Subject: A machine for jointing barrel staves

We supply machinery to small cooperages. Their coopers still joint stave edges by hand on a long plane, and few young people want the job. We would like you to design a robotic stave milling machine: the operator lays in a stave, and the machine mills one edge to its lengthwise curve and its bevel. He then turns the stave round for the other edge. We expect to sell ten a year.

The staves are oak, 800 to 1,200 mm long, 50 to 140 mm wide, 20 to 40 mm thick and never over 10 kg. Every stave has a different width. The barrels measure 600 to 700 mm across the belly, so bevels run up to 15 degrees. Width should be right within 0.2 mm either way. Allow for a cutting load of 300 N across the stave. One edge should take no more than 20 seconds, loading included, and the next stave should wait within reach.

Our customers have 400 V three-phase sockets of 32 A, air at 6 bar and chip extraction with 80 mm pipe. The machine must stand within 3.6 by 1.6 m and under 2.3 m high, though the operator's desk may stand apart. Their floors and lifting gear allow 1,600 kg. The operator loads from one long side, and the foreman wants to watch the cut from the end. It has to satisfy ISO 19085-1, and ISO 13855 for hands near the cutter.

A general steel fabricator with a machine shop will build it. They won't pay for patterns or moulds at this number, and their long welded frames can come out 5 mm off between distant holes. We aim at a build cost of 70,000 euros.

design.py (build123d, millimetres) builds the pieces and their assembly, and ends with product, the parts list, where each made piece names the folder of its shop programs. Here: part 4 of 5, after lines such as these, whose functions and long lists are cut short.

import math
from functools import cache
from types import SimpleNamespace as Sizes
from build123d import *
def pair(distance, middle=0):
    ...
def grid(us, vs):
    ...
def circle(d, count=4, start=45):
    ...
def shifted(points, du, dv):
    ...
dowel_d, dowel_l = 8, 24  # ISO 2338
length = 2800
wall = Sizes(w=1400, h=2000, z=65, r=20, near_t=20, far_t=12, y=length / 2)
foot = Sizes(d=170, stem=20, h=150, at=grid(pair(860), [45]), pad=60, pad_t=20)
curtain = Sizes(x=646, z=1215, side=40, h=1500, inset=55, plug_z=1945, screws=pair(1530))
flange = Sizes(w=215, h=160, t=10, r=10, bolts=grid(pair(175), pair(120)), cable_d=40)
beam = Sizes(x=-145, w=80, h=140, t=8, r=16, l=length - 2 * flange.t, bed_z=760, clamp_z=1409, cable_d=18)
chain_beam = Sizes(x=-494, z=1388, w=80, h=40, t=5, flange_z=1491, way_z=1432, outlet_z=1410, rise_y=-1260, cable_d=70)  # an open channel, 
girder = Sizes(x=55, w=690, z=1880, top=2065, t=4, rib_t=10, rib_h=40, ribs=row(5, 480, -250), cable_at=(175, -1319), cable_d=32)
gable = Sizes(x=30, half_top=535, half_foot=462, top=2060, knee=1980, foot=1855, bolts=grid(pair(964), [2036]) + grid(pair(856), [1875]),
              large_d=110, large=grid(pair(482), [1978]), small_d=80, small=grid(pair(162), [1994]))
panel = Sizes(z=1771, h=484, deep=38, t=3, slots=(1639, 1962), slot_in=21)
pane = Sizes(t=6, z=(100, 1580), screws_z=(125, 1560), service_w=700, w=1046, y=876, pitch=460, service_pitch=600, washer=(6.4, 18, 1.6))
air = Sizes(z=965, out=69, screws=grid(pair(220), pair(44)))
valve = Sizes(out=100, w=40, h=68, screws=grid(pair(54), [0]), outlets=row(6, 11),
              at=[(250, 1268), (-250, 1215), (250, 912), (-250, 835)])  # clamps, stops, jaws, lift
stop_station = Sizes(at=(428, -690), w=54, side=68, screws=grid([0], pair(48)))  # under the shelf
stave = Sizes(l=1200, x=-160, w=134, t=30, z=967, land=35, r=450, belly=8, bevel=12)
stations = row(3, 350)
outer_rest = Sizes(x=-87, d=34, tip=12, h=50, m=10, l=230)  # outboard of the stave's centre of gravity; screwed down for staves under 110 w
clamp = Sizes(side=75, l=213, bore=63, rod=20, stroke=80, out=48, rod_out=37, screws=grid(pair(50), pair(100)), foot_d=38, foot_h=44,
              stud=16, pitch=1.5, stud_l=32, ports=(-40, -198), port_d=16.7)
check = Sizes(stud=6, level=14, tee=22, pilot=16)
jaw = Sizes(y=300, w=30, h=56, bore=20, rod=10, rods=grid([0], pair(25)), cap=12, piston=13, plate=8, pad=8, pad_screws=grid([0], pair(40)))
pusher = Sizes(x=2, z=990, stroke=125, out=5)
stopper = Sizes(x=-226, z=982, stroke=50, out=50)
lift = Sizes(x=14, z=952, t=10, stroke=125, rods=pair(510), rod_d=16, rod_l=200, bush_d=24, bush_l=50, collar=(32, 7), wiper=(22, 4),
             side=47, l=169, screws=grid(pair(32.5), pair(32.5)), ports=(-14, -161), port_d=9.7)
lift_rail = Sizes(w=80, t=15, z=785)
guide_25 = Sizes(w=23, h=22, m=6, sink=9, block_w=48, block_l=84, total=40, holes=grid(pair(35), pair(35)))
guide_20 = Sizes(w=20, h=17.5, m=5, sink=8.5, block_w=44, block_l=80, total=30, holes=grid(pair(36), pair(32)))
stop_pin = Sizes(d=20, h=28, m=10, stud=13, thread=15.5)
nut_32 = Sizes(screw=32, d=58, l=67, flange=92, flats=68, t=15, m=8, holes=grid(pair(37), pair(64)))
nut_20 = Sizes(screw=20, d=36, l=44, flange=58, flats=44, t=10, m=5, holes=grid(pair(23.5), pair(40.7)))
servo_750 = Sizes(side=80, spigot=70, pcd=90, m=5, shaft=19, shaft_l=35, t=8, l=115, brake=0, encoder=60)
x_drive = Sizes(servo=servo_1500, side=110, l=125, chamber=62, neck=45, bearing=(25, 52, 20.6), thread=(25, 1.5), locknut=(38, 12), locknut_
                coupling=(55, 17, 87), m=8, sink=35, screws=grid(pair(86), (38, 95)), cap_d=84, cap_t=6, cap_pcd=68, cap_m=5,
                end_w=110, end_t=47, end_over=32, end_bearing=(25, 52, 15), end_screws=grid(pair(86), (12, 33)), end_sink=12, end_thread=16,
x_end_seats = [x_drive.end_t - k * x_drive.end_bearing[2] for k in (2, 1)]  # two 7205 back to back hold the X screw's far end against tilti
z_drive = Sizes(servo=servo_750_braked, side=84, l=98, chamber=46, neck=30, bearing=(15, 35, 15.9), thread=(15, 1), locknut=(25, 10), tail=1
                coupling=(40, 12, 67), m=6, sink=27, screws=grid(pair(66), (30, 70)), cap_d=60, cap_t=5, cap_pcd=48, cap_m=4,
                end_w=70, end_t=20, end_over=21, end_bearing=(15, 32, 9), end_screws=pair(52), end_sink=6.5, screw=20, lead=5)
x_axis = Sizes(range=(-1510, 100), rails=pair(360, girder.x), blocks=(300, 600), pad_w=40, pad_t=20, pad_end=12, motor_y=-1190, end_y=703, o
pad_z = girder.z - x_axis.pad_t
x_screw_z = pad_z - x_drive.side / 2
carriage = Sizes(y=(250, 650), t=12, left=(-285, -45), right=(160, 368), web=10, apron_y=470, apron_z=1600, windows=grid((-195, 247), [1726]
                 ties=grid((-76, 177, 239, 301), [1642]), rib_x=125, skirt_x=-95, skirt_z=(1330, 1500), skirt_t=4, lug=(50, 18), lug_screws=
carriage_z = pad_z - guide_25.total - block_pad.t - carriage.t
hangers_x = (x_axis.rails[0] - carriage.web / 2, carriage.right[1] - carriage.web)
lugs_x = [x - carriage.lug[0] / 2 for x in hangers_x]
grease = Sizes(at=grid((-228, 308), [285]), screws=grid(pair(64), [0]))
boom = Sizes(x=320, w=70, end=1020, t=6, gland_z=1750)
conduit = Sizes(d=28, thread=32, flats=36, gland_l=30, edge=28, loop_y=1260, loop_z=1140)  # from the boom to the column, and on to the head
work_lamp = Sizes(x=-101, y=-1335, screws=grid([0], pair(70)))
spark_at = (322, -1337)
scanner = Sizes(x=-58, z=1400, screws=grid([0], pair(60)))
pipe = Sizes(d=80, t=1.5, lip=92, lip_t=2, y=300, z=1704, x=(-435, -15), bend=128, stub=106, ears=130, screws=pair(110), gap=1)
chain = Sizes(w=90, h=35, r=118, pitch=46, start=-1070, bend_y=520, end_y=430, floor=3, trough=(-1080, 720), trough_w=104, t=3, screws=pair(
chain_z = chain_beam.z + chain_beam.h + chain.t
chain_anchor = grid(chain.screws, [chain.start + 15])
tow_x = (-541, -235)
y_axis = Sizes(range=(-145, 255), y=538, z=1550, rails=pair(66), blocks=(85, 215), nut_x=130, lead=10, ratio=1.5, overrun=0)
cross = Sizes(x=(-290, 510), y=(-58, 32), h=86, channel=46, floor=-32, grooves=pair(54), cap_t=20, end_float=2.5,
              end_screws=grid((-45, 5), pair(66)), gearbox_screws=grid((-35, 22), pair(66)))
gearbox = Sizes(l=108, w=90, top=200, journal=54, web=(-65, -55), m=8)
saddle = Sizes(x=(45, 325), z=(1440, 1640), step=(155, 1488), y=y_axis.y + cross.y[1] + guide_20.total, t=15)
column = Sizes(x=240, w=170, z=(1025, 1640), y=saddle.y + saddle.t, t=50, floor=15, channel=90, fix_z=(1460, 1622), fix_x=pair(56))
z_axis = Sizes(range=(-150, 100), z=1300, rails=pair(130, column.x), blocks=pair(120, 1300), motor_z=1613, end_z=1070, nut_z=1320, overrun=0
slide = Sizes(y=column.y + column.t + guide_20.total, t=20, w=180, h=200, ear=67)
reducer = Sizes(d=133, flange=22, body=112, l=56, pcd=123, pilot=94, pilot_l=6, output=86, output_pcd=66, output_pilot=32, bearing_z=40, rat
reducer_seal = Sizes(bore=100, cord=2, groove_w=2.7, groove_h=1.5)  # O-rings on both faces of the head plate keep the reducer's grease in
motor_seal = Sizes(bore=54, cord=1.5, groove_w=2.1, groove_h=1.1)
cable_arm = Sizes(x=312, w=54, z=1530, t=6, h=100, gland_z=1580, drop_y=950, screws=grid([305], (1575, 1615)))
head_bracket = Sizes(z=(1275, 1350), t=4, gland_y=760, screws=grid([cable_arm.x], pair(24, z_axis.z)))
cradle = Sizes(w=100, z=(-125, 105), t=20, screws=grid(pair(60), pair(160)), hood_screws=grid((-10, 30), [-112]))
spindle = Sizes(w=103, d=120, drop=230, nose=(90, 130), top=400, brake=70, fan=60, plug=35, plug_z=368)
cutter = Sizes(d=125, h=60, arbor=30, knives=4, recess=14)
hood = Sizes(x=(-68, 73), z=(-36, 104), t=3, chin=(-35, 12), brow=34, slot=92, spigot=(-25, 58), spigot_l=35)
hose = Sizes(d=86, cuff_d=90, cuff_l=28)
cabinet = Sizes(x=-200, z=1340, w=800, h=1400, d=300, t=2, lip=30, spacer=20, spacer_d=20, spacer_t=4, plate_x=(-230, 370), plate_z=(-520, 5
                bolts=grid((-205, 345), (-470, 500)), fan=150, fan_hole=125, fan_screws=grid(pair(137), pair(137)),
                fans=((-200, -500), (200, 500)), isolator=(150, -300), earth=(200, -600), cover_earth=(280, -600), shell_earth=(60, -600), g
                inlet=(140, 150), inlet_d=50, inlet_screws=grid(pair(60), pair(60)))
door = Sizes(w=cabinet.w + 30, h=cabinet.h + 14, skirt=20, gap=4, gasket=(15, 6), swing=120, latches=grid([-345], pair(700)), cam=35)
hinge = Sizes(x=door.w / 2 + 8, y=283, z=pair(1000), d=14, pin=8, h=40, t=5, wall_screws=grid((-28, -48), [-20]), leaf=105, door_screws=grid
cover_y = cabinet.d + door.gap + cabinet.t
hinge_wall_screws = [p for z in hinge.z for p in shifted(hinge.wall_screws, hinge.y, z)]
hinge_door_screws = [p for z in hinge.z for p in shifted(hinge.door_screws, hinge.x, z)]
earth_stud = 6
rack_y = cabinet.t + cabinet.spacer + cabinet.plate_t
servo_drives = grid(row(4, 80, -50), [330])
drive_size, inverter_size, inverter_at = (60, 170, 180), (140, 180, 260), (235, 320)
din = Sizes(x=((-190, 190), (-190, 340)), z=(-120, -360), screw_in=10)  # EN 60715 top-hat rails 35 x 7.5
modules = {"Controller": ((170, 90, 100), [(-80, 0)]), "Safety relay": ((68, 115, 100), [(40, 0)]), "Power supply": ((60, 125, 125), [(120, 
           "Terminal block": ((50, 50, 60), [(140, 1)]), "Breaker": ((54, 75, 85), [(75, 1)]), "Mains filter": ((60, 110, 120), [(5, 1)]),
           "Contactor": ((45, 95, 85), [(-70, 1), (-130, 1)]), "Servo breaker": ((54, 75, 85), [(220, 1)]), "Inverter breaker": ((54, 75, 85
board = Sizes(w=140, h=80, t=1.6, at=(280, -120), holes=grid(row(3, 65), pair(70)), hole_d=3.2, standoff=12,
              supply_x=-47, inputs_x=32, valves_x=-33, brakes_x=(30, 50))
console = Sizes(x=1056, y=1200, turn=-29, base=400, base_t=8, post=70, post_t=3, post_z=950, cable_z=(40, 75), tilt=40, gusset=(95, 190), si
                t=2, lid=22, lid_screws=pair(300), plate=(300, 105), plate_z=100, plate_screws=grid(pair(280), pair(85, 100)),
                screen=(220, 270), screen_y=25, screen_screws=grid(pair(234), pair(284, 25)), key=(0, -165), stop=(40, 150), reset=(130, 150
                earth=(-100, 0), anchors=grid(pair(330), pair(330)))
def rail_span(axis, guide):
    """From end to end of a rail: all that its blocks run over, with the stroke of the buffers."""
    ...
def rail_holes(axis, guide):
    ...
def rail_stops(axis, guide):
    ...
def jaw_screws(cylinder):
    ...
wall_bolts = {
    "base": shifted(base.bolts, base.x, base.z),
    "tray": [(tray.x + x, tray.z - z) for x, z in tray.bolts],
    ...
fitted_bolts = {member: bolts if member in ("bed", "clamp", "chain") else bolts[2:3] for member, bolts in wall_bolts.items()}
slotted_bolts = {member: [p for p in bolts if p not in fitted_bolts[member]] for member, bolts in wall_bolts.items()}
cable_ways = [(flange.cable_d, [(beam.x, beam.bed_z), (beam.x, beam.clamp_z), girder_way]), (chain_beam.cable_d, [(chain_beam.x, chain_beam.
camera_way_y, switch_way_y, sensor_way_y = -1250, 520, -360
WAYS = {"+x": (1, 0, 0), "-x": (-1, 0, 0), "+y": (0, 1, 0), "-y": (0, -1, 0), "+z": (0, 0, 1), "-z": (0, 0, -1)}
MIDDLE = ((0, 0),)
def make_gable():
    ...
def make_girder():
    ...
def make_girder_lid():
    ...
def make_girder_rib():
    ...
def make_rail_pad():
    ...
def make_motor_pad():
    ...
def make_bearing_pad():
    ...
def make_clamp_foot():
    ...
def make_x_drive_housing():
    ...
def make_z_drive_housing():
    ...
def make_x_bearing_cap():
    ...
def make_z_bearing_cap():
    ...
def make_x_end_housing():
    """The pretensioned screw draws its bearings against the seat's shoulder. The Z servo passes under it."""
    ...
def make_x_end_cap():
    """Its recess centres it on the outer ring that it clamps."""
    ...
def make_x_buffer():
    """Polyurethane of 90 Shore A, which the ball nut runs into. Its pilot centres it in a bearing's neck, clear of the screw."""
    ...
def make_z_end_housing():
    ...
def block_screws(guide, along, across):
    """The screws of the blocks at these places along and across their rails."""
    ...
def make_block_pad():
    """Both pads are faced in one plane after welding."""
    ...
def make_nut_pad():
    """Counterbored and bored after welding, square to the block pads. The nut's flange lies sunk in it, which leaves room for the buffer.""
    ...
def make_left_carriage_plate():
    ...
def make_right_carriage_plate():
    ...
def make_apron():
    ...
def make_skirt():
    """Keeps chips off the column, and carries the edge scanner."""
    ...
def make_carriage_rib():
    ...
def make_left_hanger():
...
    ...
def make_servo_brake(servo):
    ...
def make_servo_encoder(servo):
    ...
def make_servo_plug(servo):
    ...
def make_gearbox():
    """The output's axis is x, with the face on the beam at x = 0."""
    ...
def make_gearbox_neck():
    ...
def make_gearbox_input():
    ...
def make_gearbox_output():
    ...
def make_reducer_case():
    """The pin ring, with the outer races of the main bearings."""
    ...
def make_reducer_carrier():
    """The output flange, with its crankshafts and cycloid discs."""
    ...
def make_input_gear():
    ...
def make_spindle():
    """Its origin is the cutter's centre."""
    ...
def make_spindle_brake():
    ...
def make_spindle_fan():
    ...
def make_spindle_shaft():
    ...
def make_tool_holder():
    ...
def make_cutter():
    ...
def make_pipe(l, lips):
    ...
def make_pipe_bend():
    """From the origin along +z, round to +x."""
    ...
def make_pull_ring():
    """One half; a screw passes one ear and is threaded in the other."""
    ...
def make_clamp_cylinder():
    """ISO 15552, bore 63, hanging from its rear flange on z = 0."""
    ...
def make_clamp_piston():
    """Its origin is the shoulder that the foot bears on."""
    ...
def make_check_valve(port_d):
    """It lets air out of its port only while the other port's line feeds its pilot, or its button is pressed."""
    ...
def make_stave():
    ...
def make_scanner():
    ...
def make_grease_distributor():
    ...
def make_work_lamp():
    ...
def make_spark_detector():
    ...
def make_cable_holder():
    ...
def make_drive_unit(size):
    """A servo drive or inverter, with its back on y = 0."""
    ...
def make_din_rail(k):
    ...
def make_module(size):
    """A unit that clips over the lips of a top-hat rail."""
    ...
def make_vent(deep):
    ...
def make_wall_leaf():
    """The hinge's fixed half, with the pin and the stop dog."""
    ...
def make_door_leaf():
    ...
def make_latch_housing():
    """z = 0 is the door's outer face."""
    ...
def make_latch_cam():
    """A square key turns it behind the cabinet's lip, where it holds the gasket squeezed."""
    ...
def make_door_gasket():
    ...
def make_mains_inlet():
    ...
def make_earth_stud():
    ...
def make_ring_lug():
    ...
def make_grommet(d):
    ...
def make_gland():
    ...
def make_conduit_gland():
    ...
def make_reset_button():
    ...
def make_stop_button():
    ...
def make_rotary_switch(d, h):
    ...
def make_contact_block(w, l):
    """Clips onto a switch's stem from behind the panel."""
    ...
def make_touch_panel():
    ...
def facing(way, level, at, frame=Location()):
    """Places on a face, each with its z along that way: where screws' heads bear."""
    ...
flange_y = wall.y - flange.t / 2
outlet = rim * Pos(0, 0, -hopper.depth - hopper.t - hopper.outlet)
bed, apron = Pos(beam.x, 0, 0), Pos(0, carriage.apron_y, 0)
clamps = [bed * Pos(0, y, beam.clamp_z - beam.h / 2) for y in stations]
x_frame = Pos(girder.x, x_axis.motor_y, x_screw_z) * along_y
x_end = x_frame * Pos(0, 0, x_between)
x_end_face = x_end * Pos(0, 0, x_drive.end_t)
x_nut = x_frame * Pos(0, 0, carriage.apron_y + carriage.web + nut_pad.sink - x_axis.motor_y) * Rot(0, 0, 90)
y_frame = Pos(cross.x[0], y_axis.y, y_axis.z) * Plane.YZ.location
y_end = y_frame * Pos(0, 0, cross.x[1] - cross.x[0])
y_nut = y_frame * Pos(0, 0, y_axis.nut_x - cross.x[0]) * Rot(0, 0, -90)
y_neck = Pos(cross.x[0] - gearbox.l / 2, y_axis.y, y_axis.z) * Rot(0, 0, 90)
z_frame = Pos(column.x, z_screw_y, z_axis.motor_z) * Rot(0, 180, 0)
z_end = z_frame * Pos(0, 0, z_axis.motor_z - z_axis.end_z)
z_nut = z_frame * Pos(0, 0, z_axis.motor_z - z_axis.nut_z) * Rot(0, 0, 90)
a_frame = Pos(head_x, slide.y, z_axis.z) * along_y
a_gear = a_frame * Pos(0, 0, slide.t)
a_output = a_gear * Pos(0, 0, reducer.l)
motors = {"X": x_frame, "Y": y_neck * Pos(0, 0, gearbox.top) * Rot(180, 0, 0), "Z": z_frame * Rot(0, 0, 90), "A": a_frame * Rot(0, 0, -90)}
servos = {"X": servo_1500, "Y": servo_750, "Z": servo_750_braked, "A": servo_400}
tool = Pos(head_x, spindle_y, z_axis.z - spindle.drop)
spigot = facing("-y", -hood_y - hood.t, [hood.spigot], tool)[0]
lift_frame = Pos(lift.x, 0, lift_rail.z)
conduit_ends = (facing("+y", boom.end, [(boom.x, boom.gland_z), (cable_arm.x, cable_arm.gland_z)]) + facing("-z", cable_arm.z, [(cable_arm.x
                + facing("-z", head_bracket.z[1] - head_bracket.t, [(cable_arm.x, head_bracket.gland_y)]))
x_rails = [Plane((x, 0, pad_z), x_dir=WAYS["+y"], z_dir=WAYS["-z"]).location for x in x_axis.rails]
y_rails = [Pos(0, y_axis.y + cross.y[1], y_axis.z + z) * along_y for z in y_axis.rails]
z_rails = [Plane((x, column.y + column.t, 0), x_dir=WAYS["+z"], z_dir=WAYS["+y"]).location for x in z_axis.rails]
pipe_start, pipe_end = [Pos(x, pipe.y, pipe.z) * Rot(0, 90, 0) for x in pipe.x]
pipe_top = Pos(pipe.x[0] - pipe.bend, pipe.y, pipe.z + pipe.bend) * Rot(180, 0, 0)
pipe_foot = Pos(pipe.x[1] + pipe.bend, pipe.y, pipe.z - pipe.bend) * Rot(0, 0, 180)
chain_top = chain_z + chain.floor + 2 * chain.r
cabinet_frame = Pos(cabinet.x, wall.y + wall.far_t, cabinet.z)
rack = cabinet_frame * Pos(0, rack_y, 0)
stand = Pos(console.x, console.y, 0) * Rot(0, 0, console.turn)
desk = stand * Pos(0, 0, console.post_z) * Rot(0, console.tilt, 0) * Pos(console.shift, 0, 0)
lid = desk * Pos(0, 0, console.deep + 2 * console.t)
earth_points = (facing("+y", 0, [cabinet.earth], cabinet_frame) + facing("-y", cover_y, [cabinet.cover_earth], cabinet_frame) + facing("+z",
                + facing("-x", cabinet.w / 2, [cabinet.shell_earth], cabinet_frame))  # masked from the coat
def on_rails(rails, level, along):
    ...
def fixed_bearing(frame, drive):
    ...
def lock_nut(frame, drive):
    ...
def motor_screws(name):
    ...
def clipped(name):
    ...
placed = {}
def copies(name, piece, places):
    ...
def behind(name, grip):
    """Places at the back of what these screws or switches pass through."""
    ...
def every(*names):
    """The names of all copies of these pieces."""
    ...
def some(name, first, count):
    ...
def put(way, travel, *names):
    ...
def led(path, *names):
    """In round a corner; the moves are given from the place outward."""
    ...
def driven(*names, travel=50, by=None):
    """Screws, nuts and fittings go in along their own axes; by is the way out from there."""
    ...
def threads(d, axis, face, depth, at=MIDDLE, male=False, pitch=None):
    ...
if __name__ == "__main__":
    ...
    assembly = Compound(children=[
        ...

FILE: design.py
        *copies("Lift check valve", make_check_valve(lift.port_d), facing("-y", -lift.side / 2, grid([0], lift.ports), lift_frame)),  # Lift check valve
        *copies("Clamp cylinder", make_clamp_cylinder(), clamps),  # Clamp cylinder
        *copies("Clamp piston", make_clamp_piston(), [bed * Pos(0, y, stave.z + stave.t + clamp.foot_h) for y in stations]),  # Clamp piston
        *copies("Clamp foot", make_clamp_foot(), [bed * Pos(0, y, stave.z + stave.t) for y in stations]),  # Clamp foot
        *copies("Clamp screw", cap_screw(8, 20), [p for at in clamps for p in facing("-z", -12, clamp.screws, at)]),  # Clamp screw
        *copies("Check valve", make_check_valve(clamp.port_d), [p for at in clamps for p in facing("-y", -clamp.side / 2, grid([0], clamp.ports), at)]),  # Check valve
        Pos(stave.x, 0, stave.z) * make_stave(),  # Stave-1

        Pos(girder.x, 0, girder.z) * make_girder(),  # Girder-1
        Pos(girder.x, 0, girder.top) * make_girder_lid(),  # Girder lid-1
        *copies("Girder rib", make_girder_rib(), [Pos(girder.x, y, girder.z + girder.t) for y in girder.ribs]),  # Girder rib
        *copies("Gable", make_gable(), [Pos(gable.x, y, 0) for y in pair(2 * flange_y)]),  # Gable
        Pos(work_lamp.x, work_lamp.y, girder.z) * make_work_lamp(),  # Work lamp-1
        *copies("Lamp screw", button_screw(5, 10), facing("-z", girder.z - 4, shifted(work_lamp.screws, work_lamp.x, work_lamp.y))),  # Lamp screw
        Pos(*spark_at, girder.z) * make_spark_detector(),  # Spark detector-1
        *copies("Rail pad", make_rail_pad(), [Pos(x, 0, pad_z) for x in x_axis.rails]),  # Rail pad
        Pos(girder.x, x_axis.motor_y, pad_z) * make_motor_pad(),  # Motor pad-1
        Pos(girder.x, x_axis.end_y + x_drive.end_t / 2, pad_z) * make_bearing_pad(),  # Bearing pad-1
        *copies("X rail", make_rail(x_axis, guide_25), x_rails),  # X rail
        *copies("X rail screw", cap_screw(6, 25), on_rails(x_rails, guide_25.h - guide_25.sink, rail_holes(x_axis, guide_25))),  # X rail screw
        *copies("X guide block", make_guide_block(guide_25), on_rails(x_rails, 0, x_axis.blocks)),  # X guide block
        *copies("Block pad", make_block_pad(), [Pos(x, 0, carriage_z + carriage.t) for x in x_axis.rails]),  # Block pad
        *copies("X block screw", cap_screw(6, 25), facing("-z", carriage_z, block_screws(guide_25, x_axis.rails, x_axis.blocks))),  # X block screw
        *copies("X stop pin", make_stop_pin(), on_rails(x_rails, 0, rail_stops(x_axis, guide_25))),  # X stop pin
        x_frame * make_x_drive_housing(),  # X drive housing-1
        x_end * make_x_end_housing(),  # X end housing-1
        *copies("X housing screw", cap_screw(8, 90), facing("+y", x_drive.side / 2 - x_drive.sink, x_drive.screws, x_frame)
                + facing("+y", x_drive.end_over - x_drive.end_sink, x_drive.end_screws, x_end)),  # X housing screw
        x_frame * Pos(0, 0, x_drive.l) * make_x_bearing_cap(),  # X bearing cap-1
        x_end_face * make_x_end_cap(),  # X end cap-1
        *copies("X cap screw", cap_screw(5, 16), facing("+z", x_drive.l + x_drive.cap_t, circle(x_drive.cap_pcd), x_frame)
                + facing("+z", x_drive.cap_t, circle(x_drive.cap_pcd), x_end_face)),  # X cap screw
        x_frame * make_x_ball_screw(),  # X ball screw-1
        x_nut * make_ball_nut(nut_32),  # X ball nut-1
        *copies("X buffer", make_x_buffer(), facing("+z", x_drive.l + x_drive.cap_t, MIDDLE, x_frame) + facing("-z", 0, MIDDLE, x_end)),  # X buffer
        *copies("X nut screw", cap_screw(8, 25), facing("-z", -nut_32.t, nut_32.holes, x_nut)),  # X nut screw
        fixed_bearing(x_frame, x_drive) * bearing_ring(x_drive.bearing, False),  # X thrust inner ring-1
        fixed_bearing(x_frame, x_drive) * bearing_ring(x_drive.bearing, True),  # X thrust outer ring-1
        *copies("X lock nut", make_x_lock_nut(), [lock_nut(x_frame, x_drive), x_end_face]),  # X lock nut
        *copies("X end inner ring", bearing_ring(x_drive.end_bearing, False), [x_end * Pos(0, 0, z) for z in x_end_seats]),  # X end inner ring
        *copies("X end outer ring", bearing_ring(x_drive.end_bearing, True), placed["X end inner ring"]),  # X end outer ring
        x_frame * make_coupling(x_drive),  # X coupling-1
        motors["X"] * make_servo(servos["X"]),  # X servo-1
        motors["X"] * make_servo_rotor(servos["X"]),  # X rotor-1
        motors["X"] * make_servo_encoder(servos["X"]),  # X encoder-1
        motors["X"] * make_servo_plug(servos["X"]),  # X plug-1
        *copies("X servo screw", cap_screw(8, 25), motor_screws("X")),  # X servo screw

        Pos(0, 0, carriage_z) * make_left_carriage_plate(),  # Left carriage plate-1
        Pos(0, 0, carriage_z) * make_right_carriage_plate(),  # Right carriage plate-1
        apron * make_apron(),  # Apron-1
        apron * Pos(girder.x, carriage.web, x_screw_z) * make_nut_pad(),  # Nut pad-1
        apron * make_skirt(),  # Skirt-1
        apron * Pos(carriage.rib_x, 0, 0) * make_carriage_rib(),  # Carriage rib-1
        apron * Pos(hangers_x[0], 0, 0) * make_left_hanger(),  # Left hanger-1
        apron * Pos(hangers_x[1], 0, 0) * make_right_hanger(),  # Right hanger-1
        *copies("Carriage gusset", make_carriage_gusset(), [apron * Pos(x, carriage.web, carriage_z) for x in hangers_x]),  # Carriage gusset
        Pos(carriage.left[0], 0, carriage_z) * make_carriage_lip(),  # Carriage lip-1
        Pos(boom.x, 0, 0) * make_cable_boom(),  # Cable boom-1
        Pos(cable_arm.x, 0, 0) * make_cable_arm(),  # Cable arm-1
        *copies("Cable arm screw", cap_screw(6, 16), facing("+y", column.y + column.t + cable_arm.t, cable_arm.screws)),  # Cable arm screw
        Pos(cable_arm.x, 0, 0) * make_head_bracket(),  # Head bracket-1
        *copies("Head bracket screw", cap_screw(6, 12), facing("+y", slide.y + slide.t + head_bracket.t, head_bracket.screws)),  # Head bracket screw
        *copies("Conduit gland", make_conduit_gland(), conduit_ends),  # Conduit gland
        *copies("Conduit nut", hex_nut(conduit.thread, 36, 6), behind("Conduit gland", boom.t)[:3] + behind("Conduit gland", head_bracket.t)[3:]),  # Conduit nut
        *copies("Grease distributor", make_grease_distributor(), facing("+z", carriage_z + carriage.t, grease.at)),  # Grease distributor
        *copies("Distributor screw", cap_screw(6, 20), [p for at in grease.at for p in facing("-z", carriage_z, shifted(grease.screws, *at))]),  # Distributor screw
        *copies("Beam lug", make_beam_lug(), [Pos(x, y_axis.y + cross.y[0], y_axis.z) for x in lugs_x]),  # Beam lug
        *copies("Lug screw", cap_screw(10, 40), [p for at in placed["Beam lug"] for p in facing("-y", -carriage.lug[1], grid([0], carriage.lug_screws), at)]),  # Lug screw
        *copies("Lug dowel", make_dowel(), [p for at in placed["Beam lug"] for p in facing("-y", dowel_l / 2, MIDDLE, at)]),  # Lug dowel
        apron * Pos(sum(tow_x) / 2, 0, chain_top) * Rot(0, 0, 180) * make_tow_arm(),  # Tow arm-1
        *copies("Cable holder", make_cable_holder(), facing("+y", carriage.web, carriage.ties, apron)),  # Cable holder
        *copies("Holder screw", cap_screw(5, 20), facing("-y", 0, carriage.ties, apron)),  # Holder screw
        apron * Pos(scanner.x, 0, scanner.z) * make_scanner(),  # Edge scanner-1
        *copies("Scanner screw", button_screw(4, 10), facing("-y", -carriage.skirt_t, shifted(scanner.screws, scanner.x, scanner.z), apron)),  # Scanner screw
        pipe_start * make_pipe(pipe.x[1] - pipe.x[0], 2),  # Dust pipe-1
        *copies("Pipe bend", make_pipe_bend(), [pipe_top, pipe_foot]),  # Pipe bend
        pipe_foot * Rot(180, 0, 0) * make_pipe(pipe.stub, 1),  # Pipe mouth-1
        *copies("Pull ring", make_pull_ring(), [p * Rot(0, 0, a) for p in (pipe_start, pipe_end, Pos(pipe_foot.position), Pos(pipe_top.position), outlet * Rot(0, 0, 90)) for a in (0, 180)]),  # Pull ring
        *copies("Ring screw", cap_screw(6, 16), [p for at in placed["Pull ring"] for p in facing("+y", 6.5, [(pipe.ears / 2, 0)], at)]),  # Ring screw
        Pos(hangers_x[0], pipe.y, pipe.z) * make_pipe_cap(),  # Pipe cap-1
        *copies("Pipe cap screw", cap_screw(5, 30), facing("-y", pipe.y - pipe.gap / 2 - 20, shifted(grid([x_axis.rails[0]], pipe.screws), 0, pipe.z))),  # Pipe cap screw
        Pos(0, y_axis.y, y_axis.z) * make_cross_beam(),  # Cross beam-1
        y_end * make_cross_cap(),  # Cross cap-1
        *copies("Cross cap screw", cap_screw(6, 25), facing("+z", cross.cap_t - 6.5, cross.end_screws, y_end)),  # Cross cap screw
        *copies("Y rail", make_rail(y_axis, guide_20), y_rails),  # Y rail
        *copies("Y rail screw", cap_screw(5, 20), on_rails(y_rails, guide_20.h - guide_20.sink, rail_holes(y_axis, guide_20))),  # Y rail screw
        *copies("Y stop pin", make_stop_pin(), on_rails(y_rails[1:], 0, rail_stops(y_axis, guide_20))),  # Y stop pin
        Pos(y_frame.position) * make_gearbox(),  # Y gearbox-1
        y_neck * make_gearbox_neck(),  # Y gearbox neck-1
        y_neck * make_gearbox_input(),  # Y gearbox input-1
        y_frame * make_gearbox_output(),  # Y gearbox output-1
        *copies("Gearbox screw", cap_screw(6, 120), facing("-z", -gearbox.l, cross.gearbox_screws, y_frame)),  # Gearbox screw
        y_frame * make_y_ball_screw(),  # Y ball screw-1
        *copies("Y draw screw", cap_screw(gearbox.m, 25), facing("-z", gearbox.web[0], MIDDLE, y_frame)),  # Y draw screw
        y_end * bearing_ring(z_drive.end_bearing, False),  # Y end inner ring-1
        y_end * bearing_ring(z_drive.end_bearing, True),  # Y end outer ring-1
        motors["Y"] * make_servo(servos["Y"]),  # Y servo-1
        motors["Y"] * make_servo_rotor(servos["Y"]),  # Y rotor-1
        motors["Y"] * make_servo_encoder(servos["Y"]),  # Y encoder-1
        motors["Y"] * make_servo_plug(servos["Y"]),  # Y plug-1
        *copies("Y servo screw", cap_screw(5, 20), motor_screws("Y")),  # Y servo screw

        *copies("Y guide block", make_guide_block(guide_20), on_rails(y_rails, 0, y_axis.blocks)),  # Y guide block
        y_nut * make_ball_nut(nut_20),  # Y ball nut-1
        y_nut * make_y_nut_housing(),  # Y nut housing-1
        *copies("Y nut screw", cap_screw(5, 20), facing("-z", -nut_20.t, nut_20.holes, y_nut)),  # Y nut screw
        Pos(0, saddle.y, 0) * make_saddle(),  # Saddle-1
        *copies("Y block screw", cap_screw(5, 16), facing("+y", column.y - 5.5, y_block_screws)),  # Y block screw
        *copies("Y nut housing screw", cap_screw(5, 20), facing("+y", column.y - 5.5, y_housing_screws)),  # Y nut housing screw
        Pos(column.x, column.y, 0) * make_column(),  # Column-1
        *copies("Column screw", cap_screw(8, 20), facing("+y", column.y + column.floor - 8.5, shifted(grid(column.fix_x, column.fix_z), column.x, 0))),  # Column screw
        *copies("Column dowel", make_dowel(), facing("+y", column.y - dowel_l / 2, grid([column.x], column.fix_z))),  # Column dowel
        *copies("Z rail", make_rail(z_axis, guide_20), z_rails),  # Z rail
        *copies("Z rail screw", cap_screw(5, 20), on_rails(z_rails, guide_20.h - guide_20.sink, rail_holes(z_axis, guide_20))),  # Z rail screw
        *copies("Z stop pin", make_stop_pin(), on_rails(z_rails[1:], 0, rail_stops(z_axis, guide_20))),  # Z stop pin
        z_frame * make_z_drive_housing(),  # Z drive housing-1
        z_end * make_z_end_housing(),  # Z end housing-1
        *copies("Z housing screw", cap_screw(6, 70), facing("+y", z_drive.side / 2 - z_drive.sink, z_drive.screws, z_frame)
                + facing("+y", z_drive.end_over - z_drive.end_sink, grid(z_drive.end_screws, [z_drive.end_t / 2]), z_end)),  # Z housing screw
        z_frame * Pos(0, 0, z_drive.l) * make_z_bearing_cap(),  # Z bearing cap-1
        *copies("Z cap screw", cap_screw(4, 16), facing("+z", z_drive.l + z_drive.cap_t, circle(z_drive.cap_pcd), z_frame)),  # Z cap screw
        motors["Z"] * make_z_ball_screw(),  # Z ball screw-1
        fixed_bearing(z_frame, z_drive) * bearing_ring(z_drive.bearing, False),  # Z thrust inner ring-1
        fixed_bearing(z_frame, z_drive) * bearing_ring(z_drive.bearing, True),  # Z thrust outer ring-1
        lock_nut(z_frame, z_drive) * sleeve(z_drive.thread[0], *z_drive.locknut),  # Z lock nut-1
        z_end * bearing_ring(z_drive.end_bearing, False),  # Z end inner ring-1
        z_end * bearing_ring(z_drive.end_bearing, True),  # Z end outer ring-1
        motors["Z"] * make_coupling(z_drive),  # Z coupling-1
        motors["Z"] * make_servo(servos["Z"]),  # Z servo-1
        motors["Z"] * make_servo_rotor(servos["Z"]),  # Z rotor-1
        motors["Z"] * make_servo_brake(servos["Z"]),  # Z brake-1
        motors["Z"] * make_servo_encoder(servos["Z"]),  # Z encoder-1
        motors["Z"] * make_servo_plug(servos["Z"]),  # Z plug-1
        *copies("Z servo screw", cap_screw(5, 20), motor_screws("Z")),  # Z servo screw

        *copies("Z guide block", make_guide_block(guide_20), on_rails(z_rails, 0, z_axis.blocks)),  # Z guide block
        z_nut * make_ball_nut(nut_20),  # Z ball nut-1
        z_nut * make_z_nut_housing(),  # Z nut housing-1
        *copies("Z nut screw", cap_screw(5, 20), facing("-z", -nut_20.t, nut_20.holes, z_nut)),  # Z nut screw
        a_frame * make_head_plate(),  # Head plate-1
        *copies("Z block screw", cap_screw(5, 16), facing("+y", slide.y + slide.t - 10.5, z_block_screws)),  # Z block screw
        *copies("Z nut housing screw", cap_screw(5, 20), facing("+y", slide.y + slide.t - 10.5, z_housing_screws)),  # Z nut housing screw
        a_frame * Pos(0, 0, motor_seal.groove_h - motor_seal.cord / 2) * make_o_ring(motor_seal),  # Motor seal-1

        a_gear * Pos(0, 0, reducer_seal.cord / 2 - reducer_seal.groove_h) * make_o_ring(reducer_seal),  # Reducer seal-1
        motors["A"] * make_servo(servos["A"]),  # A servo-1
        motors["A"] * make_servo_rotor(servos["A"]),  # A rotor-1
        motors["A"] * make_servo_brake(servos["A"]),  # A brake-1
        motors["A"] * make_servo_encoder(servos["A"]),  # A encoder-1
        motors["A"] * make_servo_plug(servos["A"]),  # A plug-1
        *copies("A servo screw", cap_screw(4, 16), motor_screws("A")),  # A servo screw
        a_gear * make_reducer_case(),  # Reducer case-1
        a_gear * make_reducer_carrier(),  # Reducer carrier-1
        a_gear * Rot(0, 0, -90) * make_input_gear(),  # Input gear-1
        *copies("Input gear screw", cap_screw(5, 16), facing("+z", 14, MIDDLE, a_gear)),  # Input gear screw
        *copies("Reducer screw", cap_screw(5, 35), facing("+z", reducer.flange, circle(reducer.pcd, 8, 22.5), a_gear)),  # Reducer screw
        a_output * make_cradle(),  # Cradle-1
        *copies("Cradle screw", cap_screw(8, 25), facing("+z", cradle.t - 8.5, circle(reducer.output_pcd, 8, 22.5), a_output)),  # Cradle screw
        tool * make_spindle(),  # Spindle-1
        tool * make_spindle_brake(),  # Spindle brake-1
        tool * make_spindle_fan(),  # Spindle fan-1
        *copies("Spindle screw", cap_screw(8, 30), facing("-z", 0, cradle.screws, a_output)),  # Spindle screw
        tool * make_cutter_hood(),  # Cutter hood-1
        tool * Pos(0, 0, hood.z[0]) * make_hood_floor(),  # Hood floor-1
        tool * Pos(0, 0, hood.z[1] - hood.t) * make_hood_lid(),  # Hood lid-1
        spigot * make_hood_spigot(),  # Hood spigot-1
        *copies("Hose cuff", sleeve(pipe.d, hose.cuff_d, hose.cuff_l), [pipe_foot * Pos(0, 0, -pipe.stub), spigot * Pos(0, 0, hood.spigot_l - hose.cuff_l)]),  # Hose cuff
        *copies("Hood screw", button_screw(5, 12), facing("-z", -hood.t, [(x, -z) for x, z in cradle.hood_screws], a_output)),  # Hood screw
        tool * make_spindle_shaft(),  # Spindle shaft-1
        tool * make_tool_holder(),  # Tool holder-1
        tool * make_cutter(),  # Cutter-1
        tool * Pos(0, 0, cutter.recess - cutter.h / 2 - 12) * hex_nut(20, 36, 12),  # Arbor nut-1

        cabinet_frame * make_cabinet(),  # Cabinet-1
        cabinet_frame * Pos(0, 0, cabinet.h / 2) * make_cabinet_roof(),  # Cabinet roof-1
        cabinet_frame * Pos(0, 0, -cabinet.h / 2 - cabinet.t) * make_cabinet_floor(),  # Cabinet floor-1
        cabinet_frame * Pos(0, cover_y, 0) * Rot(90, 0, 0) * make_cabinet_cover(),  # Cabinet cover-1
        *copies("Cabinet sill", make_cabinet_sill(), [cabinet_frame * Pos(0, cabinet.d, z) for z in pair(cabinet.h - cabinet.lip)]),  # Cabinet sill
        cabinet_frame * Pos(0, cover_y - cabinet.t, 0) * make_door_gasket(),  # Door gasket-1
        *copies("Wall leaf", make_wall_leaf(), [cabinet_frame * Pos(hinge.x, hinge.y, z) for z in hinge.z]),  # Wall leaf
        *copies("Door leaf", make_door_leaf(), placed["Wall leaf"]),  # Door leaf
        *copies("Hinge screw", button_screw(6, 12), facing("+x", cabinet.w / 2 + hinge.t, hinge_wall_screws, cabinet_frame)
                + facing("+y", cover_y + hinge.t, hinge_door_screws, cabinet_frame)),  # Hinge screw
        *copies("Hinge nut", clinch_nut(6), behind("Hinge screw", hinge.t + cabinet.t)),  # Hinge nut
        *copies("Latch housing", make_latch_housing(), facing("+y", cover_y, door.latches, cabinet_frame)),  # Latch housing
        *copies("Latch cam", make_latch_cam(), placed["Latch housing"]),  # Latch cam
        *copies("Latch nut", hex_nut(console.button_d, 28, 6), placed["Latch housing"]),  # Latch nut
        *copies("Filter fan", make_vent(55), facing("+y", cover_y, cabinet.fans[:1], cabinet_frame)),  # Filter fan
        *copies("Outlet filter", make_vent(20), facing("+y", cover_y, cabinet.fans[1:], cabinet_frame)),  # Outlet filter
        *copies("Fan screw", button_screw(4, 12), [p for at in placed["Filter fan"] + placed["Outlet filter"] for p in facing("+z", 6, cabinet.fan_screws, at)]),  # Fan screw
        *copies("Isolator", make_rotary_switch(48, 30), facing("+x", cabinet.w / 2, [cabinet.isolator], cabinet_frame)),  # Isolator
        *copies("Cable gland", make_gland(), facing("-z", -cabinet.h / 2 - cabinet.t, cabinet.glands, cabinet_frame)),  # Cable gland
        *copies("Gland nut", hex_nut(25, 30, 5), facing("+z", -cabinet.h / 2, cabinet.glands, cabinet_frame)),  # Gland nut
        *copies("Earth stud", make_earth_stud(), earth_points[1:]),  # Earth stud
        *copies("Earth lug", make_ring_lug(), [p * Pos(0, 0, cabinet.t) for p in earth_points]),  # Earth lug
        *copies("Earth washer", sleeve(6.4, 11, 0.7), [p * Pos(0, 0, 1) for p in placed["Earth lug"]]),  # Earth washer
        *copies("Earth nut", hex_nut(earth_stud, 10, 5.2), [p * Pos(0, 0, 0.7) for p in placed["Earth washer"][1:]]),  # Earth nut
        *copies("Earth screw", cap_screw(6, 12), [placed["Earth washer"][0] * Pos(0, 0, 0.7)]),  # Earth screw
        *copies("Mains inlet", make_mains_inlet(), facing("-z", -cabinet.h / 2 - cabinet.t, [cabinet.inlet], cabinet_frame)),  # Mains inlet
        *copies("Inlet screw", button_screw(4, 12), facing("+z", 6, cabinet.inlet_screws, placed["Mains inlet"][0])),  # Inlet screw
        rack * make_mounting_plate(),  # Mounting plate-1
        *copies("Plate spacer", make_plate_spacer(), facing("+y", cabinet.t, cabinet.bolts, cabinet_frame)),  # Plate spacer
        *copies("Cabinet bolt", hex_bolt(35), facing("+y", 0, cabinet.bolts, rack)),  # Cabinet bolt
        *copies("Servo drive", make_drive_unit(drive_size), [rack * Pos(x, 0, z) for x, z in servo_drives]),  # Servo drive
        rack * Pos(inverter_at[0], 0, inverter_at[1]) * make_drive_unit(inverter_size),  # Inverter-1
        *copies("Drive screw", button_screw(5, 8), facing("+y", 3, rack_screws, rack)),  # Drive screw
        rack * Pos(0, 0, din.z[0]) * make_din_rail(0),  # Top hat rail-1
        rack * Pos(0, 0, din.z[1]) * make_din_rail(1),  # Mains rail-1
        *copies("Top hat screw", button_screw(5, 8), facing("+y", 1, din_screws, rack)),  # Top hat screw
        *copies("Controller", make_module(modules["Controller"][0]), clipped("Controller")),  # Controller
        *copies("Safety relay", make_module(modules["Safety relay"][0]), clipped("Safety relay")),  # Safety relay
        *copies("Power supply", make_module(modules["Power supply"][0]), clipped("Power supply")),  # Power supply
        *copies("Terminal block", make_module(modules["Terminal block"][0]), clipped("Terminal block")),  # Terminal block
        *copies("Breaker", make_module(modules["Breaker"][0]), clipped("Breaker")),  # Breaker
        *copies("Mains filter", make_module(modules["Mains filter"][0]), clipped("Mains filter")),  # Mains filter
        *copies("Contactor", make_module(modules["Contactor"][0]), clipped("Contactor")),  # Contactor
        *copies("Servo breaker", make_module(modules["Servo breaker"][0]), clipped("Servo breaker")),  # Servo breaker
        *copies("Inverter breaker", make_module(modules["Inverter breaker"][0]), clipped("Inverter breaker")),  # Inverter breaker
        facing("+y", board.standoff - cabinet.plate_t, [board.at], rack)[0] * make_output_board(),  # Output board-1
        *copies("Board standoff", sleeve(3, 4.2, board.standoff), facing("+y", -cabinet.plate_t, shifted(board.holes, *board.at), rack)),  # Board standoff
        *copies("Board screw", button_screw(3, 8), facing("+y", board.standoff - cabinet.plate_t + board.t, shifted(board.holes, *board.at), rack)),  # Board screw

        *copies("Grommet", make_grommet(beam.cable_d), facing("-x", beam.x - beam.w / 2, [(sensor_way_y, beam.bed_z)])
                + facing("+x", beam.x + beam.w / 2, [(camera_way_y, beam.clamp_z)]) + facing("-x", beam.x - beam.w / 2, [(switch_way_y, beam.clamp_z)])
                + facing("-x", chain_beam.x - chain_beam.w / 2, [(valve.at[0][0], chain_beam.outlet_z)])
                + facing("+x", girder.x + girder.w / 2, grid(pair(length - 2 * curtain.inset), [curtain.plug_z]))
                + facing("+y", console.post / 2, grid([0], console.cable_z), stand) + facing("+x", beam.x + beam.w / 2, [(stop_station.at[1], beam.bed_z)])),  # Grommet
        *copies("Wall grommet", make_grommet(flange.cable_d), facing("+y", wall.y + wall.far_t + cabinet.t, cable_ways[0][1])
                + facing("+y", wall.y + wall.far_t + rack_y, [(beam.x, beam.clamp_z)]) + facing("+z", console.t, [(-console.shift, 0)], desk)),  # Wall grommet
        *copies("Chain grommet", make_grommet(chain_beam.cable_d), facing("+y", wall.y + wall.far_t + cabinet.t, cable_ways[1][1])),  # Chain grommet
        *copies("Girder grommet", make_grommet(girder.cable_d), facing("-z", girder.z, [girder.cable_at])),  # Girder grommet

        stand * make_console_base(),  # Console base-1
        stand * make_console_post(),  # Console post-1
        *copies("Console gusset", make_console_gusset(), [stand * Rot(0, 0, a) * Pos(console.post / 2, 0, console.base_t) for a in (0, 180)]),  # Console gusset
        desk * make_console_box(),  # Console box-1
        lid * Rot(0, 180, 0) * make_console_lid(),  # Console lid-1
        desk * Pos(console.side / 2, 0, 0) * make_gland_plate(),  # Gland plate-1
        *copies("Gland plate screw", button_screw(4, 8), facing("+x", console.side / 2 + console.t, console.plate_screws, desk)),  # Gland plate screw
        *copies("Lid screw", button_screw(4, 8), [p for way, y in zip(("-y", "+y"), pair(console.side + 2 * console.t))
                                                  for p in facing(way, y, grid(console.lid_screws, [console.deep - 10]), desk)]),  # Lid screw
        lid * make_touch_panel(),  # Touch panel-1
        *copies("Touch panel screw", button_screw(4, 6), facing("-z", -console.t, console.screen_screws, lid)),  # Touch panel screw
        *copies("Mode switch", make_rotary_switch(30, 12), facing("+z", 0, [console.key], lid)),  # Mode switch
        *copies("Stop button", make_stop_button(), facing("-x", -console.side / 2, [console.stop], desk)),  # Stop button
        *copies("Reset button", make_reset_button(), facing("-x", -console.side / 2, [console.reset], desk)),  # Reset button
        *copies("Switch nut", hex_nut(console.button_d, 28, 6), [p for n in ("Isolator", "Mode switch", "Stop button", "Reset button") for p in behind(n, console.t)]),  # Switch nut
        *copies("Isolator block", make_contact_block(54, 54), behind("Isolator", 14)),  # Isolator block
        *copies("Mode switch block", make_contact_block(42, 30), behind("Mode switch", 14)),  # Mode switch block
        *copies("Stop button block", make_contact_block(42, 30), behind("Stop button", 14)),  # Stop button block
        *copies("Reset button block", make_contact_block(42, 30), behind("Reset button", 14)),  # Reset button block

        *copies("Panel nut", clinch_nut(6), behind("Pane washer", pane.t + panel.t)[1::2]),  # Panel nut
        *copies("Girder nut", clinch_nut(5), behind("Lamp screw", 4 + girder.t)),  # Girder nut
        *copies("Detector nut", clinch_nut(6), facing("+z", girder.z + girder.t, [spark_at])),  # Detector nut
        *copies("Chain nut", clinch_nut(6), facing("-z", chain_z - chain.t, shifted(chain_anchor, chain_beam.x, 0))),  # Chain nut
        *copies("Rack nut", clinch_nut(5), facing("-y", -cabinet.plate_t, rack_screws + din_screws, rack)),  # Rack nut
        *copies("Fan nut", clinch_nut(4), behind("Fan screw", 6 + cabinet.t)),  # Fan nut
        *copies("Inlet nut", clinch_nut(4), behind("Inlet screw", 6 + cabinet.t)),  # Inlet nut
        *copies("Console nut", clinch_nut(4), behind("Gland plate screw", 2 * console.t) + behind("Lid screw", 2 * console.t)),  # Console nut
    ])

    def made(material, finish, *names):
        return {n: {"folder": n.lower().replace(" ", "_"), "material": material, "finish": finish} for n in names}

    def standard(what, *names):
        return {n: {"bought": what, **({"finish": "zinc steel"} if what.startswith(("ISO4762", "ISO7380")) else {})} for n in names}

    def unit(what, **parts):
        """A bought unit's parts: material, finish, grams and threads."""
        return {n.replace("_", " "): {"bought": what, **dict(zip(("material", "finish", "grams", "threads"), facts))} for n, facts in parts.items()}

    def servo_unit(name, what, grams):
        parts = {"servo": (ALU, BLACK, 0.62 * grams), "rotor": (STEEL, "steel", 0.3 * grams, threads(5, "z", servos[name].shaft_l, -14)),
                 "encoder": (ALU, WHITE if name == "X" else BLACK, 0.05 * grams), "plug": ("zinc", WHITE, 60)}
        if servos[name].brake:
            parts["brake"] = (STEEL, BLACK, 0.25 * grams)
        return unit(what, **{f"{name} {n}": facts for n, facts in parts.items()})

    def servo_case(name):
        return [f"{name} {n}" for n in ("servo", "encoder", "plug", "brake")[:4 if servos[name].brake else 3]]

    def guide_unit(name, axis, guide, grams_a_mm, block_grams):
        a, b = rail_span(axis, guide)
        return unit(f"linear guide size {25 if guide is guide_25 else 20}, profile rail {b - a:g} mm with two preloaded ball blocks and wipers",
                    **{f"{name} rail": (HARD, "steel", round(grams_a_mm * (b - a))), f"{name} guide block": (HARD, "steel", block_grams, threads(guide.m, "z", guide.total, -10, guide.holes))})

    def screw_units(name, drive, screw_grams, nut_grams, bearing, bearing_grams, coupling_grams):
        d, pitch = drive.thread
        return {**unit(f"ball screw {drive.screw} x {drive.lead}, ends machined, with flange nut and wipers", **{
                    f"{name} ball screw": (HARD, "steel", screw_grams, threads(d, "z", drive.l - drive.bearing[2], -drive.locknut[1] - 2, male=True, pitch=pitch)),
                    f"{name} ball nut": (HARD, "steel", nut_grams)}),
                **unit(f"double-row angular contact ball bearing {bearing}-2RS", **{f"{name} thrust inner ring": (HARD, "steel", 0.35 * bearing_grams), f"{name} thrust outer ring": (HARD, "steel", 0.65 * bearing_grams)}),
                **unit(f"precision lock nut M{d}x{pitch}", **{f"{name} lock nut": (STEEL, "blackened steel", 2 * d, threads(d, "z", 0, drive.locknut[1], pitch=pitch))}),
                **unit(f"backlash-free jaw coupling {drive.servo.shaft}/{drive.tail} with keyed clamp hubs", **{f"{name} coupling": (ALU, "aluminium", coupling_grams)})}

    def jaw_unit(name, cylinder, grams):
        return unit(f"pneumatic twin-rod cylinder 20 x {cylinder.stroke}, 6 bar, with reed switches and fittings", **{
            f"{name} cylinder": (ALU, BLACK if cylinder is pusher else "aluminium", 0.7 * grams, threads(5, "z", -jaw.h / 2, 8, grid(jaw_screws(cylinder), [0]))),
            f"{name} piston": (STEEL, "steel", 0.3 * grams, threads(4, "x", -jaw.plate, jaw.plate, jaw.pad_screws))})

    def joint(name, kind, on, moves, at, way, reach=None, **more):
        return {"name": name, "type": kind, "on": on, "moves": moves, "at": tuple(at.position), "axis": WAYS.get(way, way), **({"range": reach} if reach else {}), **more}

    def far_bolts(member):
        return driven(*some("Far wall bolt", 4 * list(wall_bolts).index(member), 4))

    def near_bolts(member, *nut_path):
        k = 4 * list(wall_bolts).index(member)
        sleeves = [copy for n, bolts in (("Wall sleeve", fitted_bolts), ("Slot sleeve", slotted_bolts)) for copy, at in zip(every(n), sum(bolts.values(), [])) if at in bolts[member]]
        stack = [sleeves, some("Wall ring", k, 4), some("Wall washer", k, 4), every("Near wall bolt", "Beam bolt")[k:k + 4]]
        return sum((driven(*these, travel=60) for these in stack), []) + (led([(0, 100, 0), *nut_path], *some("Near wall nut", k, 4)) if nut_path else [])

    def earthed(k, by=None):
        return sum((driven(copy, travel=250, by=by) for copy in (f"Earth lug-{k + 1}", f"Earth washer-{k + 1}", f"Earth nut-{k}")), [])

    def rings(name):
        return f"{name} inner ring", f"{name} outer ring"

    def drive_end(name, back, cap):
        """Cap, thrust bearing, lock nut, housing and coupling go onto a screw's tail."""
        return (put(back, 120, cap) + put(back, 90, *rings(f"{name} thrust")) + put(back, 70, f"{name} lock nut-1")
                + put(back, 140, f"{name} drive housing") + driven(*some(f"{name} cap screw", 0, 4), travel=25) + put(back, 110, f"{name} coupling"))

    def blocks_on(name, axis, low, high):
        """The blocks slide from their keepers onto the two ends of the rails."""
        return put("-" + axis, low, *every(f"{name} guide block")[::2]) + put("+" + axis, high, *every(f"{name} guide block")[1::2])

    def edge_at(y):
        """Where the cross slide stands while the cutter shaves the stave's edge at y."""
        return round(cut_y + stave.belly * (1 - (2 * y / stave.l) ** 2), 1)

    def each(kind, value):
        return {j["name"]: value for j in joints if j["name"].startswith(kind + " ")}

    STEEL, HARD, ALU, INOX = "mild steel S235", "bearing steel 100Cr6", "aluminium 6061-T6", "stainless steel 304"
    GREY, PALE, WHITE, BLACK, PLASTIC = "#b9bbbc paint", "#dfe0e0 paint", "#f6f6f6 paint", "#161616 paint", "#1b1b1b plastic"

    pieces = {
        **made(STEEL, GREY, "Base end", "Base front", "Base back", "Foot pad", "Post", "Tray end", "Tray side", "Bed beam", "Clamp beam", "Chain beam", "Near flange", "Far flange",
               "Chain flange", "Chain trough", "Shelf arm", "Shelf post", "Shelf", "Shelf guard", "Outrigger", "Cheek", "Side bracket", "End stop", "Stool", "Deck", "Lift rail", "Shelf rail",
               "Girder", "Girder lid", "Girder rib", "Gable", "Rail pad", "Motor pad", "Bearing pad", "Upper panel"),
        **made(STEEL, "#97999a paint", "Left carriage plate", "Right carriage plate", "Apron", "Skirt", "Carriage rib", "Left hanger", "Right hanger", "Carriage gusset", "Beam lug", "Tow arm", "Pipe cap",
               "Carriage lip", "Cable boom", "Block pad", "Nut pad", "Cable arm", "Head bracket"),
        **made(STEEL, PALE, "Far wall"),
        **made("steel DC01", PALE, "Cabinet", "Cabinet roof", "Cabinet floor", "Cabinet sill", "Cabinet cover"),
        **made("galvanised steel DX51D", "zinc steel", "Mounting plate"),
        **made("PC", "smoked grey clear", "Near wall"),
        **made("PC", "clear", "Side pane"),
        **made(INOX, "stainless steel", "Hopper side", "Hopper end", "Hopper floor", "Chip pan", "Wall sleeve", "Slot sleeve", "Cutter hood", "Hood floor", "Hood lid", "Hood spigot",
               "Console base", "Console post", "Console gusset", "Console box", "Console lid"),
        **made("aluminium 5052-H32", WHITE, "Camera box"),
        **made("aluminium 5052-H32", "#58595a paint", "Gland plate"),
        **made(ALU, "aluminium", "Service panel", "Hatch", "Shelf block", "Rest base", "Riser", "Lift bar", "Support finger", "Clamp foot", "Jaw pad", "Cross beam", "Cross cap", "Y nut housing", "Saddle", "Column",
               "Z drive housing", "Z end housing", "Z nut housing", "Head plate", "Cradle", "Plate spacer"),
        **made(ALU, "black anodised aluminium", "X drive housing", "X end housing"),
        **made(STEEL, "zinc steel", "X bearing cap", "X end cap", "Z bearing cap"),
        **made("steel C45", "zinc steel", "Rest post"),
        **made("steel C45", "chrome", "Guide rod"),
        **made("phosphor bronze", "bronze", "Guide bush"),
        **made("rubber PU", "black rubber", "X buffer"),
        **made("FR4", "green plastic", "Output board"),

        **standard("ISO4017 M10x20", "Far wall bolt"), **standard("ISO4017 M10x35", "Cabinet bolt", "Beam bolt"), **standard("ISO4017 M10x50", "Near wall bolt"),
        **standard("ISO7040 M10", "Near wall nut"), **standard("ISO4035 M20", "Foot nut"), **standard("ISO4035 M16", "Rest nut"), **standard("ISO4032 M10", "Outer rest nut"),
        **standard("ISO4762 M4x10", "Pad screw"), **standard("ISO4762 M4x16", "Z cap screw", "A servo screw"),
        **standard("ISO4762 M5x16", "Jaw cylinder screw", "X cap screw", "Y block screw", "Z block screw", "Input gear screw"),
        **standard("ISO4762 M5x20", "Finger screw", "Holder screw", "Y rail screw", "Y servo screw", "Y nut screw", "Y nut housing screw", "Z rail screw", "Z servo screw", "Z nut screw", "Z nut housing screw"),
        **standard("ISO4762 M5x35", "Reducer screw"), **standard("ISO4762 M5x30", "Pipe cap screw"), **standard("ISO4762 M5x40", "Stop cylinder screw"),
        **standard("ISO4762 M6x12", "Hopper screw", "Earth screw", "Head bracket screw"),
        **standard("ISO4762 M6x16", "Bracket screw", "Ring screw", "Shelf screw", "Cable arm screw"), **standard("ISO4762 M6x20", "Stool screw", "Distributor screw"),
        **standard("ISO4762 M6x25", "Lift cylinder screw", "X rail screw", "Cross cap screw", "X block screw"),
        **standard("ISO4762 M6x40", "Riser screw"), **standard("ISO4762 M6x55", "Rest screw"), **standard("ISO4762 M6x70", "Z housing screw"), **standard("ISO4762 M6x120", "Gearbox screw"),
        **standard("ISO4762 M8x16", "End stop screw"), **standard("ISO4762 M8x20", "Deck screw", "Clamp screw", "Column screw"),
        **standard("ISO4762 M8x25", "Lift bar screw", "X servo screw", "Y draw screw", "Cradle screw", "X nut screw"), **standard("ISO4762 M8x30", "Spindle screw"),
        **standard("ISO4762 M8x90", "X housing screw"), **standard("ISO4762 M10x40", "Lug screw"),
        **standard("ISO7380 M3x8", "Board screw"), **standard("ISO7380 M4x6", "Touch panel screw"), **standard("ISO7380 M4x8", "Camera screw", "Gland plate screw", "Lid screw"),
        **standard("ISO7380 M4x10", "Scanner screw"), **standard("ISO7380 M4x16", "Sensor box screw", "Shelf sensor screw", "Stop station screw"),
        **standard("ISO7380 M4x12", "Fan screw", "Inlet screw"), **standard("ISO7380 M5x8", "Drive screw", "Top hat screw"),
        **standard("ISO7380 M5x10", "Valve screw", "Lamp screw", "Hatch screw", "Shut off screw"), **standard("ISO7380 M5x12", "Hood screw"), **standard("ISO7380 M5x20", "Box screw"),
        **standard("ISO7380 M6x10", "Chain screw"), **standard("ISO7380 M6x12", "Curtain screw", "Floor scanner screw", "Hinge screw"),
        **standard("ISO7380 M6x16", "Panel screw", "Pane screw", "Tow screw"),
        **standard("ISO2338 8x24", "Lug dowel", "Column dowel"), **standard("STANDOFF M3x12", "Board standoff"), **standard("STUD M6x12", "Earth stud"), **standard("ISO4032 M6", "Earth nut"),
        **standard("CLINCH M6", "Hinge nut", "Chain nut", "Panel nut", "Detector nut"), **standard("CLINCH M5", "Girder nut", "Rack nut"), **standard("CLINCH M4", "Fan nut", "Inlet nut"),
        **unit("CLINCH M4", Console_nut=("stainless steel 420", "hardened stainless steel")),  # the grade for stainless sheet
        **standard("BEARING 6002", *rings("Y end"), *rings("Z end")),
        **standard(f"ORING {motor_seal.bore}x{motor_seal.cord}", "Motor seal"), **standard(f"ORING {reducer_seal.bore}x{reducer_seal.cord}", "Reducer seal"),

        **unit("large washer ISO 7093 M10, 300 HV", Wall_washer=("steel C45", "zinc steel", 12)),
        **unit("rubber washer 20 x 30 x 3, 70 Shore A", Wall_ring=("rubber EPDM", "#d8d8d8 rubber", 1.4)),
        **unit("thrust screw M10 x 180 with moulded pad 34", Outer_rest_pad=("PA6-GF30", PLASTIC, 55),
               Outer_rest=(STEEL, "zinc steel", 110, threads(outer_rest.m, "z", -outer_rest.h, outer_rest.h - outer_rest.l, male=True))),
        **unit("rod wiper 16 x 22 x 4, metal cased", Rod_wiper=("rubber NBR", "black rubber", 2)),
        **unit("foam gasket frame 15 x 6, self-adhesive, closed-cell EPDM", Door_gasket=("foam", "black rubber", 55)),
        **unit("screw-on enclosure corner hinge with 120 degree stop", Wall_leaf=("zinc", PLASTIC, 150), Door_leaf=("zinc", PLASTIC, 190)),
        **unit("quarter-turn cam latch with detent, 8 mm square key", Latch_cam=("zinc", "zinc steel", 40), Latch_housing=("zinc", "chrome", 35, threads(console.button_d, "z", 0, 10, male=True, pitch=1.5))),
        **unit("latch nut M22x1.5", Latch_nut=("zinc", "chrome", 12, threads(console.button_d, "z", 0, 6, pitch=1.5))),
        **unit("split conduit gland M32 for divisible conduit 28, with strain relief", Conduit_gland=("PA6", PLASTIC, 35, threads(conduit.thread, "z", 0, -13, male=True, pitch=1.5))),
        **unit("split gland lock nut M32x1.5", Conduit_nut=("PA6", PLASTIC, 4, threads(conduit.thread, "z", 0, 6, pitch=1.5))),
        **unit("hose cuff 80 with worm-drive clip", Hose_cuff=("PVC", "clear", 70)),
        **unit("large washer ISO 7093 M6", Pane_washer=(STEEL, "zinc steel", 3)),
        **unit("thick washer DIN 6340 M6, 350 HV", Hopper_washer=("steel C45", "zinc steel", 4.6)),
        **unit("rubber cable grommet 18, push-in", Grommet=("rubber EPDM", "#8f9498 rubber", 1)), **unit("rubber cable grommet 32, push-in", Girder_grommet=("rubber EPDM", "#8f9498 rubber", 2)),
        **unit("rubber cable grommet 40, push-in", Wall_grommet=("rubber EPDM", "#8f9498 rubber", 3)), **unit("rubber cable grommet 70, push-in", Chain_grommet=("rubber EPDM", "#8f9498 rubber", 5)),
        **unit("levelling foot 170 x M20, 25 kN", Levelling_foot=("PA6-GF30", PLASTIC, 850, threads(foot.stem, "z", foot.h, -100, male=True))),
        **{f"{n} stop pin": unit(f"urethane-sleeved stop pin 20 x 28, M10 ({n} axis)", pin=("alloy steel 42CrMo4", PLASTIC, 45, threads(stop_pin.m, "z", 0, -stop_pin.stud, male=True)))["pin"] for n in "XYZ"},
        **guide_unit("X", x_axis, guide_25, 3.2, 510), **guide_unit("Y", y_axis, guide_20, 2.2, 300), **guide_unit("Z", z_axis, guide_20, 2.2, 300),
        **screw_units("X", x_drive, 10750, 1100, 3205, 180, 330), **screw_units("Z", z_drive, 1100, 350, 3202, 66, 130),
        **unit("angular contact ball bearing 7205-B-2RS, matched for back-to-back pairs with 500 N of preload", X_end_inner_ring=(HARD, "steel", 45), X_end_outer_ring=(HARD, "steel", 85)),
        **unit("ball screw 20 x 10, ends machined, with flange nut and wipers", Y_ball_screw=(HARD, "steel", 1900, threads(gearbox.m, "z", -gearbox.journal, 20)), Y_ball_nut=(HARD, "steel", 350)),
        **unit("spiral bevel gearbox 1.5:1, 25 N m, with motor neck and clamp hub, keyed hollow shaft, taper roller bearings for 6 kN of thrust", Y_gearbox=(ALU, BLACK, 2400),
               Y_gearbox_neck=(ALU, PALE, 1400, threads(servo_750.m, "z", gearbox.top, -15, circle(servo_750.pcd))), Y_gearbox_input=(HARD, "steel", 600), Y_gearbox_output=(HARD, "steel", 550)),
        **unit("cycloidal reducer unit size 25, 126:1, 245 N m, 61 N m a minute of arc, with main bearings and lip seal", Reducer_case=(HARD, "steel", 1750),
               Reducer_carrier=(HARD, "steel", 2000, threads(8, "z", reducer.l, -16, circle(reducer.output_pcd, 8, 22.5))), Input_gear=(HARD, "steel", 55)),
        **servo_unit("X", "AC servo motor 400 V 1500 W, 4.8 N m, 3000 rpm, absolute encoder", 5200),
        **servo_unit("Y", "AC servo motor 400 V 750 W, 2.4 N m, 3000 rpm, absolute encoder", 2600),
        **servo_unit("Z", "AC servo motor 400 V 750 W, 2.4 N m, 3000 rpm, absolute encoder, spring brake", 2600),
        **servo_unit("A", "AC servo motor 400 V 400 W, 1.27 N m, 3000 rpm, absolute encoder, spring brake, shaft seal", 1400),
        **unit("electric spindle motor 400 V 5500 W, 8500 rpm, HSK 63F with spring drawbar and push-button air release, spring brake 24 N m, fan, thermal switch and purge air",
               Spindle_brake=(STEEL, BLACK, 3200), Spindle_fan=(ALU, "aluminium", 600),
               Spindle=(ALU, "aluminium", 13400, threads(8, "y", -spindle.d / 2, 14, shifted(cradle.screws, 0, spindle.drop))), Spindle_shaft=(HARD, "steel", 6000)),
        **unit("tool holder HSK 63F with keyed 30 mm arbor", Tool_holder=(HARD, "steel", 1400, threads(20, "z", 1 - cutter.h / 2, cutter.recess + 1, male=True, pitch=1.5))),
        **unit("self-locking arbor nut M20x1.5", Arbor_nut=(STEEL, "blackened steel", 75, threads(20, "z", 0, 12, pitch=1.5))),
        **unit("jointing cutter head 125 x 60 x 30, four carbide knives, balanced G6.3, 9000 rpm", Cutter=("aluminium 7075-T6", "#b3261e paint", 1900)),
        **unit("energy chain 90 x 35, bend radius 100, with opening bars and end brackets", Energy_chain=("PA6-GF30", PLASTIC, 1700),
               Energy_chain_bend=("PA6-GF30", PLASTIC, 450, threads(6, "z", chain.r, -12, grid(chain.screws, [carriage.apron_y - chain.tow_hole - chain.bend_y])))),
        **unit("cable tie holder, M5", Cable_holder=("PA6", PLASTIC, 6, threads(5, "z", 0, 12))),

        **unit("lipped pipe 80 x 1.5 x 420", Dust_pipe=(INOX, "stainless steel", 1290)), **unit("lipped pipe bend 80 x 1.5, 90 degrees", Pipe_bend=(INOX, "stainless steel", 640)),
        **unit("lipped pipe end 80 x 1.5 x 106", Pipe_mouth=(INOX, "stainless steel", 340)), **unit("lipped welding end 80 x 1.5 x 53", Hopper_outlet=(INOX, "stainless steel", 180)),
        **unit("half of a pull ring clamp 80", Pull_ring=(INOX, "stainless steel", 130, threads(6, "y", pipe.gap / 2, 6, [(-pipe.ears / 2, 0)]))),
        **unit("pneumatic cylinder ISO 15552 63 x 80, 6 bar, with rear flange and reed switches", Clamp_cylinder=(ALU, PALE, 2100, threads(clamp.port_d, "y", -clamp.side / 2, 9, grid([0], clamp.ports), pitch=1.337)),
               Clamp_piston=(STEEL, "chrome", 700, threads(clamp.stud, "z", 0, -clamp.stud_l, male=True, pitch=clamp.pitch))),
        **unit("pilot check valve G3/8 with push-in tee and bleed button", Check_valve=("PBT-GF30", "#3a3a3a plastic", 45, threads(clamp.port_d, "z", 0, -check.stud, male=True, pitch=1.337))),
        **unit("pilot check valve G1/8 with push-in tee and bleed button", Lift_check_valve=("PBT-GF30", "#3a3a3a plastic", 40, threads(lift.port_d, "z", 0, -check.stud, male=True, pitch=0.907))),
        **unit("lockable shut-off valve G1/2, venting, panel flange", Shut_off_valve=(ALU, "#dfe0e0 paint", 220)),
        **jaw_unit("Jaw", pusher, 800), **jaw_unit("Stop", stopper, 480),
        **unit("pneumatic cylinder ISO 21287 32 x 125, 6 bar, with lengthened rod and reed switches",
               Lift_cylinder=(ALU, "aluminium", 540, threads(6, "z", 0, -16, lift.screws) + threads(lift.port_d, "y", -lift.side / 2, 7, grid([0], lift.ports), pitch=0.907)),
               Lift_piston=(STEEL, "chrome", 210, threads(8, "z", lift.z - lift_rail.z, -18))),
        **unit("air service unit G1/2, 6 bar: lockable shut-off valve, 5 um filter regulator, 0.1 um separator, purge branch, soft-start dump valve 24 V 3 W, pressure switch set to 5.5 bar",
               Air_service_unit=(ALU, "#262626 paint", 3000, threads(21, "z", -70, 12, [(air.out + 8, -62)], pitch=1.814))),
        **unit("relieving pressure regulator G1/8, set to 4 bar, with bracket", Jaw_regulator=(ALU, "#262626 paint", 160)),
        **unit("silencer G1/2", Air_silencer=(ALU, "aluminium", 120, threads(21, "z", 0, 10, male=True, pitch=1.814))),

        **unit("solenoid valve 5/2, 24 V 2 W, on a base with throttles and push-in outlets", Valve=(ALU, "#ececec paint", 480), Valve_outlets=("PBT-GF30", PLASTIC, 25)),
